We have a flying school that rents out small FPV freestyle quads by the day, and the customers crash them all day long. They want a bare airframe for 3.5 inch (89 mm) propellers, about 400 a year, and they'll fit their own electronics. The repair desk should fix a crashed frame with ordinary hand tools, leaving the boards in place, and doesn't want a drawer full of different spares. We'd like it to cost us no more than about $90, with any tooling spread over three years.

It has to take motors with M2 screws on 9 to 12 mm circles, and boards on a 20 x 20 mm M3 pattern, stacked up to 15 mm high. The camera is 19 mm wide and high, with M2 screws in its sides. Its body reaches 4 mm ahead of those screws and 6 mm behind, and its 14 mm lens reaches 14 mm ahead. They want any tilt from level to 30 degrees up. The video antenna has a 1/4-36 SMA bulkhead socket with an 8 mm hexagon, and should point back and up. The battery is a 100 g four-cell pack.

Keep the frame under 80 g with its mounts and screws. With propellers on, but without the antenna, it must drop into a 230 mm square case slot. Each motor pulls up to 4.6 N. An arm should survive a 50 N knock at its tip, and the pack can pull ten times its weight in a crash. Nothing may shake loose, and the camera and antenna mounts should hold against 3 N but still be adjustable by hand.

# The design

## What crashes and cases ask for

The worst load is 50 N at an arm's tip. Thrust is 4.6 N at the motor, so it sizes nothing. The pack gives 0.1 kg x 10 x 9.8, about 10 N. The case limits the propeller sweep, and the camera sets the height between the plates.

The repair desk's wishes decide the layout: the part that breaks must come off alone, and one spare should fit every corner.

## Layout: four loose arms in a squashed X

| Choice | Taken | Alternative | Why it loses |
|---|---|---|---|
| Lower frame | Four separate arms between two plates | One-piece cross, about 132 x 147 mm | One broken arm scraps the whole cross and strips the electronics |
| Arm angle from the long axis | 48.2° | 45° | Front propeller discs reach to 56.6 - 44.5 = 12.1 mm from the centreline, inside the nose's 14.3 mm half-width |
| Plate spacing | 22 mm standoffs | 20 mm standoffs | The tilting camera sweeps 21.5 mm |
| Arm thickness | 4 mm | 3 mm | Stress in a knock rises from 127 to 226 MPa |
| Plate thickness | 2 mm | 4 mm, as the arms | Even in phenolic, adds about 14.5 g and takes an estimated 69 g to 84 g |

The motor diagonal is 160 mm. Motors stand 119 mm apart across the frame and 107 mm along it, so 89 mm discs clear each other by about 17.6 mm. They sweep 196 x 208 mm.

## Arms that break alone

All four arms are one shape, with two turned over. Each root has two M3 screws 12.7 mm apart: one into a middle standoff, the other a board-stack screw.

In a 50 N vertical knock the weakest section lies 35.5 mm from the frame's centre, where the root starts to flare. It is 9.1 mm wide and 4 mm thick: 50 x 61.5 / (9.1 x 4² / 6) = 127 MPa. Carbon-epoxy laminate at 600 MPa bears that 4.7 times over.

If the same knock comes sideways, the screw pair takes about 50 x 79 / 12.7 = 310 N each, plus a 25 N direct share. That is about 28 MPa of bearing on 3 x 4 mm of arm.

The main plate lies above the roots and a shorter clamp plate below. They take the arm's bending moment as a couple.

## Sheet: carbon to fly, phenolic to try

The arms and plates are sized for 3K twill carbon-epoxy. The parts list names phenolic laminate, the nearest sheet our shop routs, and a set cut from it is only for trying fit and assembly. At about 100 MPa it breaks under the 127 MPa knock, so **a phenolic frame must not be flown**. Flight sets use the same outlines in ordered carbon-epoxy sheet, which the parts list must name before release.

## Room for a tilting camera

About its side screws, the camera's rear corner swings on √(6² + 9.5²) = 11.24 mm and its front corner on 10.31 mm. The pivots sit 11.3 mm above the main plate. That leaves 0.06 mm below and 0.4 mm above; lifting the mounts about 0.15 mm evens it out.

At 35° the lens rises through the top plate's level, so the plate's nose is a fork. Its flanks are bevelled 1.5 mm underneath, since the lens is wider than the fork there.

## Soft mounts on standoffs

Two TPU cheeks on the front standoffs hold the camera, and a TPU holder on the rear pair takes the antenna. Their bores have three flats on a 4.3 mm circle, which press on the 4.5 mm standoffs. The pressing force is estimated at 14 N a sleeve. No mount lies in an M3 screw's clamping path.

The frame has no driven axis. Once the camera is screwed between the cheeks, they can't swing, and with the camera level they slide only 1.2 mm before it meets the top plate.

## Making 400 a year

| Piece | Material | Process | What it asks of the shape |
|---|---|---|---|
| Arm, 4 | Phenolic laminate for trials; carbon-epoxy to fly | Routed from 4 mm sheet | Flat, with rounded inner corners |
| Main, clamp and top plate | The same | Routed from 2 mm sheet | The same; the top plate is turned over for its bevel |
| Cheeks, 2 mirrored | TPU, 95 Shore A | Injection moulded | 0.5° draft, one slide for the screw slot |
| Antenna holder | TPU, 95 Shore A | Injection moulded | Draft, no slide |
| 8 standoffs, 12 washers | Aluminium 6061-T6, red anodised | Bought | Stock sizes |
| 20 screws, 4 press nuts | Blackened steel | Bought | M3 throughout |

The cost aim favours routing, which needs no moulds for the sheet parts, and one arm shape. Our printers take no TPU, so the soft parts are moulded. Their three moulds are estimated at $20,000, or about $17 a frame over 1,200 frames. A shop that prints TPU could avoid that.

## Boards, wires and battery

The four stack screws are 30 mm long and run through press nuts in the main plate. They stand 18.2 mm above the nuts. They are threaded up to the head, because the nut starts only about 9 mm from the head's top face.

Motor wires run along the arms, and the antenna lead passes between the rear standoffs. Carbon conducts and chafes, so the routed edges need breaking before wires are laid. The pack straps onto the top plate, where the middle screws sit flush.

## Assembly and an arm swap

1. Press the nuts into the main plate from above.
2. Lay the arms and clamp plate underneath, and run in the stack screws with medium-strength threadlocker.
3. Fit the middle standoffs and their clamp screws, then the end standoffs.
4. Push on the soft mounts and close with the top plate.

To change an arm, hold the board nut at that corner while the arm's two screws come out from below, then draw the arm outwards. If it binds, ease the neighbouring clamp screws. The other three stack screws keep the boards in place, and the one that came out needs fresh threadlocker. Replace the clamp screw once its patch no longer drags. The motor moves across on its four M2 screws.

## Check against the brief

- **Propellers and case:** met; 196 x 208 mm against 230 mm square. The front discs pass the nose by only about 1 mm, so blade flex needs a test; if they touch, the arm angle must grow.
- **Mass under 80 g:** not yet shown; piece estimates add up to 69 g in phenolic and about 74 g in carbon-epoxy, only 6 g under. A carbon-epoxy set must be weighed, and the 65 g in the specification corrected.
- **50 N knock:** the carbon-epoxy arm bears it by calculation; bending in the plates that hold its root is still to be worked out and tested. Missed in phenolic.
- **Thrust, 4.6 N:** met; 4.6 x 44.5 / 24.3 = 8.4 MPa at the arm's weakest section, against 600 MPa.
- **Battery, 10 N:** met; at most 10 x 45.4 / 4 / (9 x 2² / 6) = 19 MPa in the top plate between the middle standoffs, where carbon-epoxy bears 600 MPa.
- **Motors:** met; slots cover 9 to 12 mm circles.
- **Boards:** met; 20 x 20 mm pattern and 18.2 mm of screw for a 15 mm stack. The 3.2 mm left over takes a plain M3 nut with threadlocker, but not a 4 mm self-locking one.
- **Camera tilt, 0 to 30°:** to be tested. The nominal sizes allow 0 to 35° with the screws at the rear of their slots, but the room above and below adds up to only 0.45 mm, and the soft cheeks must be set to share it. If the camera still rubs, it needs longer standoffs. A body deeper than about 11 mm jams.
- **Antenna:** met; the SMA socket points back and 31° up, with a 6.5 mm hole for its 6.35 mm thread and an 8 mm channel for its hexagon.
- **Mounts hold 3 N and move by hand:** to be tested, since TPU friction varies widely. A sleeve needs a coefficient of 3 / 14 = 0.21, also after the TPU has relaxed; below that, its flats must sit closer.
- **Nothing shakes loose:** to be tested; stack screws have threadlocker, all others a locking patch.
- **Repair:** met in layout; hand tools, boards left in, one arm for all corners. The time is to be tested.
- **$90:** not costed; the moulds leave about $73 for all else, which quotes for sheet, routing, moulding and hardware must confirm before release. Routed sheet, one arm shape and catalogue hardware serve it; the moulds work against it.

design.py (build123d, millimetres) builds the pieces and their assembly, and ends with product, the parts list, where each made piece names the folder of its shop programs. Its other words: bodies: what moves as one, the first standing still; joins: how the copies of a body hold; joints: a tree, each at 0 in the pose drawn; holds_by: the pair that keeps a setting, or hand, or load; stops: copies that meet at the end of a range; order: each copy with the way it comes from, and how far; show: about six seconds of the product at work; part_of: the larger machine; carries: the load of its use; yearly: how many are made in a year; spec: the ratings, loads, sizes and flows of such a product.

FILE: design.py
"""Frame kit of a 3.5 inch FPV freestyle quadcopter. The nose points to -x; the origin lies under the board stack."""

import math

from build123d import *


# Materials
SHEET = "3K twill carbon-epoxy laminate"  # what arms and plates are sized for and ordered in: 600 MPa, 50 GPa
LAMINATE = "phenolic laminate"  # the shop's nearest grade to that carbon laminate; it routs alike, but is not fit to fly
SOFT = "TPU"  # 95 Shore A; moulded, since the shop's printers take no TPU
DRAFT = 0.5  # degrees, on the TPU pieces

# Layout. Corners of outlines are (x, y, radius).
WHEELBASE = 160
ARM_ANGLE = 48.2  # from the long axis: a squashed X
STACK = 20  # 20 x 20 flight-controller pattern
FRONT_POST = (-49.4, 10.5)
MIDDLE_POST = (22.7, 9.3)
REAR_POST = (49.3, 7.5)
PLATE_T = 2
ARM_T = 4

# Screws: DIN 7991 M3, locked against vibration; tightened to 0.4 N m
THREAD, PITCH = 3, 0.5
TAP_DRILL = THREAD - PITCH
HEAD_D, HEAD_RIM = 6, 0.2
SOCKET_AF, SOCKET_DEPTH = 2, 1.3
SCREW_HOLE = 3.2
SINK_D = HEAD_D + 2 * HEAD_RIM  # 90 degree seat that takes the head flush
STACK_SCREW = 30  # threaded up to the head, since its nut sits only 9 from there
TOP_SCREW, END_SCREW, CLAMP_SCREW = 8, 10, 16
BOTTOM_SCREW = 8  # ISO 7380 button head, under the end standoffs
BUTTON_D, BUTTON_H, BUTTON_RIM, BUTTON_CROWN, BUTTON_R = 5.7, 1.65, 0.25, 2.5, 3.3

# Press nut: broaching nut M3 for laminates
NUT_D, NUT_H, NUT_EDGE = 5.6, 1.5, 0.3
NUT_HOLE, NUT_SHANK_H = 4.2, 1.5
NUT_SHANK_D = 4.28  # its knurl is 4.7 across and cuts its own splines; drawn plain
NUT_SEAT_R = 4.4  # laminate kept round each nut: the least distance from its centre to an edge

# Standoff and countersunk washer, both catalogue parts
POST_D, POST_EDGE = 4.5, 0.2  # over the knurl
POST_H = 22
POST_THREAD_DEPTH, POST_MOUTH = 8, 3.3
KNURL_MARGIN, KNURL_STARTS, KNURL_DEPTH, KNURL_TWIST = 1.5, 10, 0.15, 270
WASHER_D, WASHER_H, WASHER_EDGE, WASHER_RIM_R = 7.8, 2.3, 0.3, 0.6

# Arm: along x from the frame's centre; +y is the edge that faces the frame's side
MOTOR_X = WHEELBASE / 2
MOTOR_CIRCLES = (9, 12)  # M2 motor bolt circles
M2_SLOT = 2.2
SHAFT_HOLE = 4.8
TIP_X, TIP_HALF, TIP_R = 98, 0.9, 0.6
PAD_LOBE = (4.3, 7.3, 2.8)  # from the motor axis, half width at the sharp corner, radius
PAD_WAIST, PAD_WAIST_R = 5.3, 4
NECK_X, NECK_HALF, NECK_R = 68.5, 3.1, 17
SHANK_TAPER = 5  # degrees, on the side edge
TIP_WINDOW = (86.2, 95.6, 2.9, 1.1)  # base, sharp apex, half width, corner radius
ROOT_LOBE_R, ROOT_FLARE_R = 3.7, 10
ROOT_GAP = 0.2  # between neighbouring roots
ROOT_HEEL_X = 15
BONE_X, BONE_R, BONE_WAIST, BONE_BLEND = 5.5, 3.7, 1.8, 1  # opening where the four roots meet
CORNER_R = 0.5

# Outline that the main plate and the top plate share (one half)
NOSE_HALF, TAIL_HALF = 14.3, 10.9  # at the front and at the rear standoffs
NOSE_X, TAIL_X = -56.8, 55.5
NOSE_SHOULDER_X, NOSE_SHOULDER_R = -51, 11
TAIL_SHOULDER_X, TAIL_SHOULDER_R = 51.3, 7
PRONG_R = 0.6
TAIL_NOTCH = (47.8, 3.1, 2.6)
TAIL_KNEE = (52.3, 4.3, 5)

# Top plate
FORK_X, FORK_R = -37.6, 3  # root of the camera fork
FORK_KNEE = (-40.6, 4.3, 3)
FORK_MOUTH = (-50.3, 5.9, 11)
LENS_BEVEL, LENS_BEVEL_X = 1.5, (-49, -42.5)  # at 45 degrees under the fork's flanks, where the tilted lens rises into it
LENS_BEVEL_RUN = 2.5  # radius with which the bevel runs out at its ends
LOBE_RISE, LOBE_TOP, LOBE_FOOT, LOBE_R = 1.6, 6.6, 11.4, 1.5

# Main plate and clamp plate
WING = (9, 20.4, 0.8)
WING_HOLLOW = (15.7, 17)  # sharp corner and radius of the hollow between the wing tips
WING_FRONT = (-19, 18)  # x where the wing leaves the edge, radius
WING_REAR = (20, 18)
CHIN_X, CHIN_R = -46.3, 1.5
CHIN_KNEE = (-50.6, 6.2, 15)
CLAMP_LOBE_R = 3.7
CLAMP_END = (18, 0, 4)  # hollow between the clamp plate's lobes
CLAMP_LOBE_FOOT = 7
CLAMP_WAIST = (17.5, 12)  # x and radius

# Chevron windows
WINDOW_X, WINDOW_PITCH, WINDOW_W, WINDOW_SLANT, WINDOW_R = -35.8, 9.8, 6.7, 48, 1.1
SPINE, RAIL = 3.2, 2.9
TOP_WINDOWS = (0, 2, 3, 4, 6, 7)
MAIN_WINDOWS = (-1, *TOP_WINDOWS)
CLAMP_WINDOWS = (2, 3, 4)
SEAT_R = 3.5  # laminate kept round each screw
NUT_WINDOWS, NUT_WINDOW_W, NUT_WINDOW_R = (2, 4), 7.2, 0.8  # the main plate's windows that narrow past a press nut

# Sleeves of the TPU pieces: the bore clears the standoff, and three flats in it press on the knurl with about 14 N in all
SLEEVE_BORE = 4.6
GRIP_BORE, GRIP_FLATS = 4.3, 3  # the circle that the flats touch
LEAD_IN, LEAD_ANGLE = 4, 5

# Camera cheek, about its standoff
CAMERA_W = 19  # micro camera: body 19 x 19, 4 ahead of its M2 pivots and 6 behind; M12 lens 14 across, 14 ahead
CHEEK_L, CHEEK_H, CHEEK_R, CHEEK_EDGE = 14.5, 9, 1.2, 0.6
CHEEK_NOSE_H, CHEEK_NOSE_X, CHEEK_NOSE_R, CHEEK_CROWN_R = 7.5, -3.5, 0.8, 6
JAW_KNEE = (-2.9, -3.6, 6)  # round the inner side of the standoff
JAW_END_X, JAW_END_R = 3, 2.4  # the camera's lower edge passes behind it
EAR_T, EAR_H, EAR_TOP_X, EAR_R, EAR_BLEND = 1.8, 15, 5, 2, 1
PIVOT_X, PIVOT_TRAVEL = 10, 3.8
PIVOT_Z = 11.3  # with the cheeks down and its screws at the rear of the slots, the camera tilts 0 to 35 degrees
PIVOT_HEAD, PIVOT_SINK = 4, 0.4  # recess for the M2 screw's head

# Antenna holder, about the middle of the rear standoffs
SLEEVE_D, SLEEVE_H, SLEEVE_EDGE = 7.6, 9, 0.5
BARREL_D, BARREL_L, BARREL_TILT, BARREL_EDGE = 18, 14, 31, 0.7
BARREL_X, BARREL_Z = 8, 6  # middle of its base
WEB_INNER, WEB_OUTER, WEB_BLEND, BARREL_BLEND = 5.6, 9.6, 1.5, 0.4
WEB_KNEE, WEB_END = (9, 5), (13, 0.7)  # x and radius
DISH_D, DISH_DEPTH, DISH_SLOPE = 12, 1, 28  # takes the socket's washer; its nut and the antenna's coupling nut stand clear of the rim
SMA_HOLE, SMA_WALL = 6.5, 2  # for an SMA bulkhead socket, 1/4-36
SMA_AF, SMA_FLARE = 8, 1  # channel that keys the socket's hexagon and houses its crimp; open below for the lead

# Levels above the table
CLAMP_Z = WASHER_H
ARM_Z = CLAMP_Z + PLATE_T
MAIN_Z = ARM_Z + ARM_T
DECK_Z = MAIN_Z + PLATE_T
TOP_Z = DECK_Z + POST_H
ROOF_Z = TOP_Z + PLATE_T

SIDES = (-1, 1)
QUARTERS = [(sx, sy) for sx in SIDES for sy in SIDES]
END_POSTS = [(x, side * y) for x, y in (FRONT_POST, REAR_POST) for side in SIDES]
MIDDLE_POSTS = [(sx * MIDDLE_POST[0], sy * MIDDLE_POST[1]) for sx, sy in QUARTERS]
STACK_POINTS = [(sx * STACK / 2, sy * STACK / 2) for sx, sy in QUARTERS]
ROTOR_AXES = [tuple(Vector(MOTOR_X, 0).rotate(Axis.Z, side * ARM_ANGLE + turn))[:2] for side in (1, -1) for turn in (0, 180)]
UPRIGHT = (Align.CENTER, Align.CENTER, Align.MIN)


def tan(degrees):
    return math.tan(math.radians(degrees))


def profile(corners):
    """A face through corners (x, y, radius), each rounded by its radius."""
    points = [Vector(x, y) for x, y, _ in corners]
    blends = []
    for k, (_, _, radius) in enumerate(corners):
        here = points[k]
        back, ahead = (points[k - 1] - here).normalized(), (points[(k + 1) % len(points)] - here).normalized()
        half = math.radians(back.get_angle(ahead)) / 2
        run, sag = radius / math.tan(half), radius / math.sin(half) - radius
        blends.append((here + back * run, here + (back + ahead).normalized() * sag, here + ahead * run))
    edges = []
    for before, (start, middle, end) in zip(blends[-1:] + blends, blends):
        if (start - before[2]).length > 1e-6:
            edges.append(Edge.make_line(before[2], start))
        if (end - start).length > 1e-6:
            edges.append(Edge.make_three_point_arc(start, middle, end))
    face = Face(Wire(edges))
    return face if face.normal_at().Z > 0 else -face


def both_sides(half):
    """The corners of one half, followed by their mirror images across the x axis."""
    return half + [(x, -y, radius) for x, y, radius in reversed(half) if y]


def sharp_corners(sketch):
    """The vertices at which a sketch's edges meet at an angle."""
    found = []
    for vertex in sketch.vertices():
        ways = [e.tangent_at(t) for e in sketch.edges() for t in (0, 1) if (e.position_at(t) - Vector(vertex)).length < 1e-5]
        if abs(ways[0].dot(ways[1])) < 0.999:
            found.append(vertex)
    return found


def edge_y(x):
    """Half the width of the tapering body at x."""
    return NOSE_HALF + (TAIL_HALF - NOSE_HALF) * (x - FRONT_POST[0]) / (REAR_POST[0] - FRONT_POST[0])


def on_edge(x, radius, rise=0):
    return (x, edge_y(x) + rise, radius)


def on_arm(x, y):
    """A point of the frame in the coordinates of the rear right arm."""
    point = Vector(x, y).rotate(Axis.Z, -ARM_ANGLE)
    return (point.X, point.Y)


NOSE_PRONG = [(NOSE_X, FRONT_POST[1], PRONG_R), on_edge(NOSE_SHOULDER_X, NOSE_SHOULDER_R)]
TAIL = [on_edge(TAIL_SHOULDER_X, TAIL_SHOULDER_R), (TAIL_X, REAR_POST[1], PRONG_R), TAIL_KNEE, TAIL_NOTCH]
ARM_HOLES = [on_arm(STACK / 2, STACK / 2), on_arm(*MIDDLE_POST)]
EAR_FACE = CAMERA_W / 2 - FRONT_POST[1]
SMA_SEAT = BARREL_L - DISH_DEPTH - SMA_WALL  # along the barrel
BARREL_BASE = Plane(origin=(BARREL_X, 0, BARREL_Z), x_dir=(0, 1, 0), z_dir=Vector(1, 0, tan(BARREL_TILT)))


def chevron(place, screws, nuts=(), width=WINDOW_W, radius=WINDOW_R):
    """A pair of slanted windows beside the spine, kept clear of the seats of screws and nuts."""
    x = WINDOW_X + place * WINDOW_PITCH
    outer = edge_y(x + WINDOW_PITCH) - RAIL
    lean = (outer - SPINE / 2) / tan(WINDOW_SLANT)
    corners = [(x, SPINE / 2), (x + width, SPINE / 2), (x + width + lean, outer), (x + lean, outer)]
    with BuildSketch(mode=Mode.PRIVATE) as windows:
        Polygon(*corners, align=None)
        offset(amount=-radius, kind=Kind.INTERSECTION)
        with Locations(*screws):
            Circle(SEAT_R + radius, mode=Mode.SUBTRACT)
        if nuts:
            with Locations(*nuts):
                Circle(NUT_SEAT_R + radius, mode=Mode.SUBTRACT)
        offset(amount=radius)
        mirror(about=Plane.XZ)
    return windows.sketch


def make_arm():
    """One shape for all four corners; the two that lie the other way are turned over."""
    lobe_x, lobe_half, lobe_r = PAD_LOBE
    pad = [(NECK_X, NECK_HALF, NECK_R), (MOTOR_X - lobe_x, lobe_half, lobe_r), (MOTOR_X, PAD_WAIST, PAD_WAIST_R),
           (MOTOR_X + lobe_x, lobe_half, lobe_r), (TIP_X, TIP_HALF, TIP_R)]
    # The tapering side edge runs in to the seam between the front and the rear root.
    seam = ROOT_GAP / 2
    side = Axis((NECK_X, NECK_HALF, 0), Vector(-1, tan(SHANK_TAPER), 0))
    shoulder = side.intersect(Plane(origin=on_arm(seam, 0), z_dir=on_arm(1, 0)))
    # The straight edge flares out into a lobe round the standoff's screw.
    post = Vector(ARM_HOLES[1])
    flare_y = -NECK_HALF - ROOT_FLARE_R
    flare = Vector(post.X + math.sqrt((ROOT_FLARE_R + ROOT_LOBE_R) ** 2 - (flare_y - post.Y) ** 2), flare_y)
    touch = post + (flare - post).normalized() * ROOT_LOBE_R
    heel = Vector(on_arm(ROOT_HEEL_X, seam))
    leave = post + (heel - post).normalized().rotate(Axis.Z, math.degrees(math.acos(ROOT_LOBE_R / (heel - post).length))) * ROOT_LOBE_R
    base, apex, half, corner = TIP_WINDOW
    with BuildPart() as arm:
        with BuildSketch() as plan:
            add(profile([(*on_arm(seam, seam), 0), (shoulder.X, shoulder.Y, CORNER_R), *both_sides(pad),
                         (flare.X, -NECK_HALF, 0), (touch.X, touch.Y, 0), (leave.X, leave.Y, 0), (heel.X, heel.Y, CORNER_R)]))
            with Locations(flare):
                Circle(ROOT_FLARE_R, mode=Mode.SUBTRACT)
            with Locations(post):
                Circle(ROOT_LOBE_R)
            with Locations(on_arm(BONE_X, 0)):
                Circle(BONE_R, mode=Mode.SUBTRACT)
            Rectangle(2 * BONE_X, 2 * BONE_WAIST, rotation=-ARM_ANGLE, mode=Mode.SUBTRACT)
            fillet(sharp_corners(plan), BONE_BLEND)
            with Locations(*ARM_HOLES):
                Circle(SCREW_HOLE / 2, mode=Mode.SUBTRACT)
            with Locations((MOTOR_X, 0)):
                Circle(SHAFT_HOLE / 2, mode=Mode.SUBTRACT)
                with PolarLocations(sum(MOTOR_CIRCLES) / 4, 4, start_angle=45):
                    SlotCenterToCenter((MOTOR_CIRCLES[1] - MOTOR_CIRCLES[0]) / 2, M2_SLOT, mode=Mode.SUBTRACT)
            add(profile(both_sides([(base, half, corner), (apex, 0, corner)])), mode=Mode.SUBTRACT)
        extrude(amount=ARM_T)
    return arm.part


def fork_flank(inset):
    """The ends of the lens bevel: on a line that lies inset from the fork's flank, inside the fork."""
    knee, mouth = Vector(FORK_KNEE[:2]), Vector(FORK_MOUTH[:2])
    along = (mouth - knee).normalized()
    return [knee + along * ((x - knee.X) / along.X) + along.rotate(Axis.Z, 90) * inset for x in LENS_BEVEL_X]


def make_top_plate():
    lobes = [on_edge(sx * MIDDLE_POST[0] + along / 2, LOBE_R, rise) for sx in SIDES
             for along, rise in ((-LOBE_FOOT, 0), (-LOBE_TOP, LOBE_RISE), (LOBE_TOP, LOBE_RISE), (LOBE_FOOT, 0))]
    with BuildPart() as plate:
        with BuildSketch():
            add(profile(both_sides([(FORK_X, 0, FORK_R), FORK_KNEE, FORK_MOUTH, *NOSE_PRONG, *lobes, *TAIL])))
            for place in TOP_WINDOWS:
                add(chevron(place, MIDDLE_POSTS), mode=Mode.SUBTRACT)
            with Locations(*END_POSTS):
                Circle(SCREW_HOLE / 2, mode=Mode.SUBTRACT)
        extrude(amount=PLATE_T)
        with Locations(*[(x, y, PLATE_T) for x, y in MIDDLE_POSTS]):
            CounterSinkHole(SCREW_HOLE / 2, SINK_D / 2, counter_sink_angle=90)
        with BuildSketch():
            SlotArc(Edge.make_line(*fork_flank(LENS_BEVEL_RUN - LENS_BEVEL)), 2 * LENS_BEVEL_RUN)
            mirror(about=Plane.XZ)
        extrude(amount=PLATE_T, taper=45, mode=Mode.SUBTRACT)
    return plate.part


def wings():
    """The two pointed wings over the arm roots, with the hollow between them."""
    x, y, radius = WING
    return [(-x, y, radius), (0, *WING_HOLLOW), (x, y, radius)]


def make_main_plate():
    with BuildPart() as plate:
        with BuildSketch():
            add(profile(both_sides([(CHIN_X, 0, CHIN_R), CHIN_KNEE, *NOSE_PRONG, on_edge(*WING_FRONT), *wings(), on_edge(*WING_REAR), *TAIL])))
            for place in MAIN_WINDOWS:
                sizes = (NUT_WINDOW_W, NUT_WINDOW_R) if place in NUT_WINDOWS else (WINDOW_W, WINDOW_R)
                add(chevron(place, MIDDLE_POSTS, STACK_POINTS, *sizes), mode=Mode.SUBTRACT)
            with Locations(*END_POSTS, *MIDDLE_POSTS):
                Circle(SCREW_HOLE / 2, mode=Mode.SUBTRACT)
            with Locations(*STACK_POINTS):
                Circle(NUT_HOLE / 2, mode=Mode.SUBTRACT)
        extrude(amount=PLATE_T)
    return plate.part


def make_clamp_plate():
    """Lies under the arm roots, with a lobe beneath each middle standoff."""
    x, y = (size + CLAMP_LOBE_R for size in MIDDLE_POST)
    end = [CLAMP_END, (x, CLAMP_LOBE_FOOT, CLAMP_LOBE_R), (x, y, CLAMP_LOBE_R), (CLAMP_WAIST[0], y, CLAMP_WAIST[1])]
    with BuildPart() as plate:
        with BuildSketch():
            add(profile(both_sides([(-u, v, radius) for u, v, radius in end] + wings() + end[::-1])))
            for place in CLAMP_WINDOWS:
                add(chevron(place, STACK_POINTS), mode=Mode.SUBTRACT)
            with Locations(*MIDDLE_POSTS, *STACK_POINTS):
                Circle(SCREW_HOLE / 2, mode=Mode.SUBTRACT)
        extrude(amount=PLATE_T)
    return plate.part


def make_standoff():
    """Diamond knurl outside, tapped M3 from both ends."""
    outer, mouth, major, core = POST_D / 2, POST_MOUTH / 2, THREAD / 2, TAP_DRILL / 2
    end = [(core, POST_THREAD_DEPTH), (major, POST_THREAD_DEPTH), (major, mouth - major), (mouth, 0), (outer - POST_EDGE, 0), (outer, POST_EDGE)]
    with BuildPart() as standoff:
        with BuildSketch(Plane.XZ):
            Polygon(*end, *[(r, POST_H - z) for r, z in reversed(end)], align=None)
        revolve(axis=Axis.Z)
        with BuildSketch(Plane.XY.offset(KNURL_MARGIN), mode=Mode.PRIVATE) as grooves:
            with PolarLocations(outer, KNURL_STARTS):
                RegularPolygon(KNURL_DEPTH, 4)
        for hand in SIDES:
            add([Solid.extrude_linear_with_rotation(groove, (0, 0, 0), (0, 0, POST_H - 2 * KNURL_MARGIN), hand * KNURL_TWIST)
                 for groove in grooves.sketch.faces()], mode=Mode.SUBTRACT)
    return standoff.part


def make_dress_washer():
    with BuildPart() as washer:
        Cylinder(WASHER_D / 2, WASHER_H, align=UPRIGHT)
        chamfer(washer.edges().sort_by(Axis.Z)[0], WASHER_EDGE)
        fillet(washer.edges().sort_by(Axis.Z)[-1], WASHER_RIM_R)
        with Locations((0, 0, WASHER_H)):
            CounterSinkHole(SCREW_HOLE / 2, SINK_D / 2, counter_sink_angle=90)
    return washer.part


def make_foot_washer():
    """The same washer, under the clamp plate."""
    return make_dress_washer()


def sleeve_bore(height):
    """A bore for a standoff, with its gripping flats and a lead-in below."""
    with BuildPart(mode=Mode.PRIVATE) as bore:
        with BuildSketch():
            Circle(SLEEVE_BORE / 2)
            RegularPolygon(GRIP_BORE / 2, GRIP_FLATS, major_radius=False, rotation=180, mode=Mode.INTERSECT)
        extrude(amount=height)
        Cone(GRIP_BORE / 2 + LEAD_IN * tan(LEAD_ANGLE), GRIP_BORE / 2, LEAD_IN, align=UPRIGHT)
    return bore.part


def pivot_way():
    """The slot through the ear for the camera's M2 screw, and the recess for its head."""
    with BuildPart(mode=Mode.PRIVATE) as way:
        for width, length in ((M2_SLOT, EAR_T), (PIVOT_HEAD, -EAR_T)):
            with BuildSketch(Plane.XZ.offset(PIVOT_SINK - EAR_T - EAR_FACE)):
                with Locations((PIVOT_X, PIVOT_Z)):
                    SlotCenterToCenter(PIVOT_TRAVEL, width)
            extrude(amount=length)
    return way.part


def make_right_cheek():
    """A sleeve that follows the nose prong, and an ear on its inner side for the camera's pivot screw."""
    post_x, post_y = FRONT_POST
    tip = NOSE_X - post_x
    outside = [(x - post_x, y - post_y, radius) for x, y, radius in (on_edge(post_x + CHEEK_L, CHEEK_R), NOSE_PRONG[1])]
    lean, back = EAR_H * tan(DRAFT), EAR_FACE + EAR_T
    with BuildPart(mode=Mode.PRIVATE) as ear:
        with BuildSketch(Plane.XZ):
            add(profile([(JAW_END_X, 0, 0), (CHEEK_L, 0, 0), (CHEEK_L - lean, EAR_H, EAR_R), (EAR_TOP_X, EAR_H, EAR_R), (JAW_END_X, CHEEK_H, 0)]))
        extrude(amount=CHEEK_L, both=True)
        with BuildSketch(Plane.YZ):
            add(profile([(EAR_FACE, 0, 0), (back + EAR_BLEND, 0, 0), (back + EAR_BLEND, CHEEK_H, 0), (back, CHEEK_H, EAR_BLEND),
                         (back - (EAR_H - CHEEK_H) * tan(DRAFT), EAR_H, 0), (EAR_FACE + lean, EAR_H, 0)]))
        extrude(amount=CHEEK_L, mode=Mode.INTERSECT)
    with BuildPart() as cheek:
        with BuildSketch():
            add(profile([(tip, 0, CHEEK_NOSE_R), JAW_KNEE, (JAW_END_X, JAW_KNEE[1], JAW_END_R), (JAW_END_X, EAR_FACE, 0), (CHEEK_L, EAR_FACE, 0), *outside]))
        extrude(amount=CHEEK_H, taper=DRAFT)
        with BuildSketch(Plane.XZ):
            add(profile([(tip, CHEEK_NOSE_H, 0), (CHEEK_NOSE_X, CHEEK_H, CHEEK_CROWN_R), (0, CHEEK_H, 0), (0, EAR_H, 0), (tip, EAR_H, 0)]))
        extrude(amount=CHEEK_L, both=True, mode=Mode.SUBTRACT)
        crown = cheek.faces().filter_by(lambda face: face.normal_at().Z > 0.5)
        fillet([edge for edge in crown.edges() if crown.edges().count(edge) == 1], CHEEK_EDGE)
        add(ear.part)
        add([pivot_way(), sleeve_bore(CHEEK_H)], mode=Mode.SUBTRACT)
    return cheek.part


def make_left_cheek():
    with BuildPart() as cheek:
        add(mirror(make_right_cheek(), about=Plane.XZ, mode=Mode.PRIVATE))
    return cheek.part


def make_antenna_holder():
    """Two sleeves, and two webs that carry the tilted barrel. The SMA socket goes in from below and through the wall at its mouth."""
    base = BARREL_BASE
    flat, corner, flare = SMA_AF / 2, SMA_AF / 2 * tan(30), SMA_AF / 2 + BARREL_D * tan(SMA_FLARE)
    with BuildPart() as holder:
        with BuildSketch(Plane.XY.offset(SLEEVE_H)) as plan:
            add(profile([(0, WEB_INNER, 0), (WEB_END[0], WEB_INNER, WEB_END[1]), (WEB_KNEE[0], WEB_OUTER, WEB_KNEE[1]), (0, WEB_OUTER, 0)]))
            with Locations((0, REAR_POST[1])):
                Circle(SLEEVE_D / 2)
            fillet(sharp_corners(plan), WEB_BLEND)
        extrude(amount=-SLEEVE_H, taper=DRAFT)
        fillet(holder.edges().group_by(Axis.Z)[-1], SLEEVE_EDGE)
        with Locations((0, REAR_POST[1])):
            add(sleeve_bore(SLEEVE_H), mode=Mode.SUBTRACT)
        mirror(about=Plane.XZ)
        with BuildSketch(Plane(origin=base.origin, x_dir=-base.y_dir, z_dir=-base.x_dir)):
            add(profile([(0, 0, 0), (BARREL_D / 2, 0, BARREL_EDGE), (BARREL_D / 2, BARREL_L, BARREL_EDGE), (0, BARREL_L, 0)]))
        revolve(axis=Axis(base.origin, base.z_dir))
        fillet(holder.edges(Select.NEW), BARREL_BLEND)
        with Locations(base.offset(BARREL_L - DISH_DEPTH)):
            Cone(DISH_D / 2, DISH_D / 2 + DISH_DEPTH / tan(DISH_SLOPE), DISH_DEPTH, align=UPRIGHT, mode=Mode.SUBTRACT)
            Hole(SMA_HOLE / 2, SMA_WALL)
        with BuildSketch(base.offset(SMA_SEAT)):
            Polygon((0, 2 * corner), (-flat, corner), (-flare, corner - BARREL_D), (flare, corner - BARREL_D), (flat, corner), align=None)
        extrude(amount=-SMA_SEAT - BARREL_BLEND, mode=Mode.SUBTRACT)
        split(bisect_by=Plane.XY)
    return holder.part


def make_screw(length):
    """DIN 7991 countersunk socket screw; the origin is the middle of the head's top."""
    head, shank = HEAD_D / 2, THREAD / 2
    with BuildPart() as screw:
        with BuildSketch(Plane.XZ):
            Polygon((0, 0), (0, -length), (shank - PITCH / 2, -length), (shank, PITCH / 2 - length), (shank, shank - head - HEAD_RIM), (head, -HEAD_RIM), (head, 0), align=None)
        revolve(axis=Axis.Z)
        with BuildSketch():
            RegularPolygon(SOCKET_AF / 2, 6, major_radius=False)
        extrude(amount=-SOCKET_DEPTH, mode=Mode.SUBTRACT)
    return screw.part


def make_bottom_screw():
    """ISO 7380 button head screw; the origin is the middle of the face that bears."""
    head, shank = BUTTON_D / 2, THREAD / 2
    with BuildPart() as screw:
        with BuildSketch(Plane.XZ):
            with BuildLine():
                Polyline((BUTTON_CROWN / 2, BUTTON_H), (0, BUTTON_H), (0, -BOTTOM_SCREW), (shank - PITCH / 2, -BOTTOM_SCREW),
                         (shank, PITCH / 2 - BOTTOM_SCREW), (shank, 0), (head, 0), (head, BUTTON_RIM))
                RadiusArc((BUTTON_CROWN / 2, BUTTON_H), (head, BUTTON_RIM), BUTTON_R)
            make_face()
        revolve(axis=Axis.Z)
        with BuildSketch(Plane.XY.offset(BUTTON_H)):
            RegularPolygon(SOCKET_AF / 2, 6, major_radius=False)
        extrude(amount=-SOCKET_DEPTH, mode=Mode.SUBTRACT)
    return screw.part


def make_press_nut():
    with BuildPart() as nut:
        Cylinder(NUT_D / 2, NUT_H, align=UPRIGHT)
        chamfer(nut.edges().sort_by(Axis.Z)[-1], NUT_EDGE)
        with BuildSketch():
            Circle(NUT_SHANK_D / 2)
        extrude(amount=-NUT_SHANK_H)
        chamfer(nut.edges().sort_by(Axis.Z)[0], NUT_EDGE)
        Hole(THREAD / 2)
    return nut.part


def upright(x, y, z):
    return Location((x, y, z))


def inverted(x, y, z):
    return Location((x, y, z), (180, 0, 0))


if __name__ == "__main__":
    arm, standoff, washer, nut = make_arm(), make_standoff(), make_dress_washer(), make_press_nut()
    foot, bottom_screw = make_foot_washer(), make_bottom_screw()
    top_screw, end_screw, clamp_screw, stack_screw = (make_screw(length) for length in (TOP_SCREW, END_SCREW, CLAMP_SCREW, STACK_SCREW))
    assembly = Compound(children=[
        upright(0, 0, MAIN_Z) * make_main_plate(),  # Main plate-1
        upright(0, 0, CLAMP_Z) * make_clamp_plate(),  # Clamp plate-1
        upright(0, 0, TOP_Z) * make_top_plate(),  # Top plate-1
        *[upright(0, 0, ARM_Z) * Rot(0, 0, ARM_ANGLE + turn) * arm for turn in (0, 180)],  # Arm
        *[inverted(0, 0, MAIN_Z) * Rot(0, 0, ARM_ANGLE + turn) * arm for turn in (0, 180)],  # Arm
        *[upright(x, y, DECK_Z) * standoff for x, y in END_POSTS + MIDDLE_POSTS],  # Standoff
        *[upright(x, y, DECK_Z) * nut for x, y in STACK_POINTS],  # Press nut
        *[inverted(x, y, CLAMP_Z) * foot for x, y in STACK_POINTS + MIDDLE_POSTS],  # Foot washer
        *[upright(x, y, ROOF_Z) * washer for x, y in END_POSTS],  # Dress washer
        *[inverted(x, y, CLAMP_Z - WASHER_H) * stack_screw for x, y in STACK_POINTS],  # Stack screw
        *[inverted(x, y, CLAMP_Z - WASHER_H) * clamp_screw for x, y in MIDDLE_POSTS],  # Clamp screw
        *[inverted(x, y, MAIN_Z) * bottom_screw for x, y in END_POSTS],  # Bottom screw
        *[upright(x, y, ROOF_Z + WASHER_H) * end_screw for x, y in END_POSTS],  # End screw
        *[upright(x, y, ROOF_Z) * top_screw for x, y in MIDDLE_POSTS],  # Top screw
        upright(*END_POSTS[0], DECK_Z) * make_left_cheek(),  # Left cheek-1
        upright(*END_POSTS[1], DECK_Z) * make_right_cheek(),  # Right cheek-1
        upright(REAR_POST[0], 0, DECK_Z) * make_antenna_holder(),  # Antenna holder-1
    ])


def copies(name, first, last):
    return [f"{name}-{k}" for k in range(first, last + 1)]


def thread(male, start, end):
    return {"male": male, "d": THREAD, "pitch": PITCH, "from": [0, 0, start], "to": [0, 0, end]}


def bought_screw(length, kind="with locking patch"):
    return {"bought": f"DIN 7991 countersunk socket screw M3x{length}, class 10.9, {kind}", "material": "steel", "finish": "blackened steel",
            "threads": [thread(True, (THREAD - HEAD_D) / 2 - HEAD_RIM, -length)]}


CARBON = "#2e2f33 plastic"
RED_METAL, RED_PLASTIC = "red anodised", "#d0161c plastic"
ALLOY = "aluminium 6061-T6"
WASHER = {"bought": f"countersunk finishing washer M3, {WASHER_D} x {WASHER_H}, anodised aluminium", "material": ALLOY, "finish": RED_METAL}
THRUST = 4.6  # newtons, estimated: the most that a 1404 motor gives on four cells
KNOCK = 50  # newtons on an arm's tip: a hard landing; 127 MPa in the shank, a fifth of what the carbon laminate bears
BATTERY_LOAD = 10  # newtons, estimated: a 100 g pack at ten times its weight
UP, DOWN = [0, 0, 1], [0, 0, -1]
CHEEK_LIFT = POST_H - EAR_H
CHEEK_OPEN = 60  # swung out to let the camera in; once it is screwed between them, they only slide
HOLDER_LIFT = 10.5  # until the barrel meets the top plate

product = {
    "name": "3.5 inch FPV freestyle quadcopter frame",
    "yearly": 400,
    "part_of": "FPV quadcopter",
    "pieces": {
        "Main plate": {"folder": "main_plate", "material": LAMINATE, "finish": CARBON},
        "Clamp plate": {"folder": "clamp_plate", "material": LAMINATE, "finish": CARBON},
        "Top plate": {"folder": "top_plate", "material": LAMINATE, "finish": CARBON},
        "Arm": {"folder": "arm", "material": LAMINATE, "finish": CARBON},
        "Standoff": {"bought": f"round knurled standoff M3 x {POST_H}, female-female, {POST_D} over the knurl, anodised aluminium",
                     "material": ALLOY, "finish": RED_METAL,
                     "threads": [thread(False, 0, POST_THREAD_DEPTH), thread(False, POST_H, POST_H - POST_THREAD_DEPTH)]},
        "Dress washer": WASHER,
        "Foot washer": WASHER,
        "Left cheek": {"folder": "left_cheek", "material": SOFT, "finish": RED_PLASTIC},
        "Right cheek": {"folder": "right_cheek", "material": SOFT, "finish": RED_PLASTIC},
        "Antenna holder": {"folder": "antenna_holder", "material": SOFT, "finish": RED_PLASTIC},
        "Press nut": {"bought": "broaching press nut M3, knurled shank, for 4.2 hole", "material": "steel", "finish": "blackened steel",
                      "threads": [thread(False, NUT_H, -NUT_SHANK_H)]},
        "Stack screw": bought_screw(STACK_SCREW, "fully threaded, set in its nut with medium-strength threadlocker"),
        "Clamp screw": bought_screw(CLAMP_SCREW),
        "End screw": bought_screw(END_SCREW),
        "Top screw": bought_screw(TOP_SCREW),
        "Bottom screw": {"bought": f"ISO 7380 button head socket screw M3x{BOTTOM_SCREW}, class 10.9, with locking patch", "material": "steel",
                         "finish": "blackened steel", "threads": [thread(True, 0, -BOTTOM_SCREW)]},
    },
    # The kit has no motors, boards or cables: the owner fits them to the motor pads, the stack screws and the cheeks.
    "bodies": {"frame": ["Main plate-1"], "left cheek": ["Left cheek-1"], "right cheek": ["Right cheek-1"], "antenna holder": ["Antenna holder-1"]},
    "joins": [[nut, "Main plate-1", "press"] for nut in copies("Press nut", 1, 4)],
    "joints": [
        {"name": "left cheek", "type": "turn-slide", "on": "frame", "moves": "left cheek", "at": [*END_POSTS[0], DECK_Z], "axis": UP,
         "range": [0, CHEEK_LIFT], "holds_by": ["Left cheek-1", "Standoff-1"]},
        {"name": "right cheek", "type": "turn-slide", "on": "frame", "moves": "right cheek", "at": [*END_POSTS[1], DECK_Z], "axis": UP,
         "range": [0, CHEEK_LIFT], "holds_by": ["Right cheek-1", "Standoff-2"]},
        {"name": "antenna height", "type": "slide", "on": "frame", "moves": "antenna holder", "at": [*END_POSTS[3], DECK_Z], "axis": UP,
         "range": [0, HOLDER_LIFT], "holds_by": ["Antenna holder-1", "Standoff-4"]},
    ],
    "order": [
        {"put": ["Main plate-1"]},
        {"put": copies("Press nut", 1, 4), "from": UP, "travel": 10},
        *[{"put": [name], "from": DOWN, "travel": 10} for name in copies("Arm", 1, 4)],
        {"put": ["Clamp plate-1"], "from": DOWN, "travel": 10},
        {"put": copies("Foot washer", 1, 4), "from": DOWN, "travel": 10},
        {"put": copies("Stack screw", 1, 4), "from": DOWN, "travel": 35},  # threadlocker on the last 3 mm that run into the nut
        {"put": copies("Standoff", 5, 8), "from": UP, "travel": 25},
        {"put": copies("Foot washer", 5, 8), "from": DOWN, "travel": 10},
        {"put": copies("Clamp screw", 1, 4), "from": DOWN, "travel": 20},
        {"put": copies("Standoff", 1, 4), "from": UP, "travel": 25},
        {"put": copies("Bottom screw", 1, 4), "from": DOWN, "travel": 20},
        {"put": ["Left cheek-1", "Right cheek-1", "Antenna holder-1"], "from": UP, "travel": 25},
        {"put": ["Top plate-1"], "from": UP, "travel": 15},
        {"put": copies("Top screw", 1, 4), "from": UP, "travel": 15},
        {"put": copies("Dress washer", 1, 4), "from": UP, "travel": 10},
        {"put": copies("End screw", 1, 4), "from": UP, "travel": 15},
    ],
    "stops": [
        {"joint": "left cheek.slide", "at": 0, "between": ["Left cheek-1", "Main plate-1"]},
        {"joint": "left cheek.slide", "at": CHEEK_LIFT, "between": ["Left cheek-1", "Top plate-1"]},
        {"joint": "right cheek.slide", "at": 0, "between": ["Right cheek-1", "Main plate-1"]},
        {"joint": "right cheek.slide", "at": CHEEK_LIFT, "between": ["Right cheek-1", "Top plate-1"]},
        {"joint": "antenna height", "at": 0, "between": ["Antenna holder-1", "Main plate-1"]},
        {"joint": "antenna height", "at": HOLDER_LIFT, "between": ["Antenna holder-1", "Top plate-1"]},
    ],
    "show": [
        {"move": {"left cheek.turn": -CHEEK_OPEN, "right cheek.turn": CHEEK_OPEN}, "seconds": 1.2},
        {"move": {"left cheek.turn": 0, "right cheek.turn": 0}, "seconds": 1.2},
        {"move": {"left cheek.slide": CHEEK_LIFT, "right cheek.slide": CHEEK_LIFT}, "seconds": 1.2},
        {"move": {"antenna height": HOLDER_LIFT}, "seconds": 1.2},
        {"move": {"left cheek.slide": 0, "right cheek.slide": 0, "antenna height": 0}, "seconds": 1.2},
    ],
    "carries": [{"on": ["Top plate-1"], "newtons": BATTERY_LOAD}],
    "spec": {
        "grams": 65,
        "mates": [["Main plate-1", f"holes {STACK}"], *[["Arm-1", f"PCD {circle}"] for circle in MOTOR_CIRCLES]],
        "loads": [*[{"on": name, "newtons": THRUST, "way": UP, "at": [*axis, MAIN_Z]} for name, axis in zip(copies("Arm", 1, 4), ROTOR_AXES)],
                  {"on": "Arm-1", "newtons": KNOCK, "way": UP, "at": [*(size * (TIP_X - 1) / MOTOR_X for size in ROTOR_AXES[0]), ARM_Z]}],
    },
}
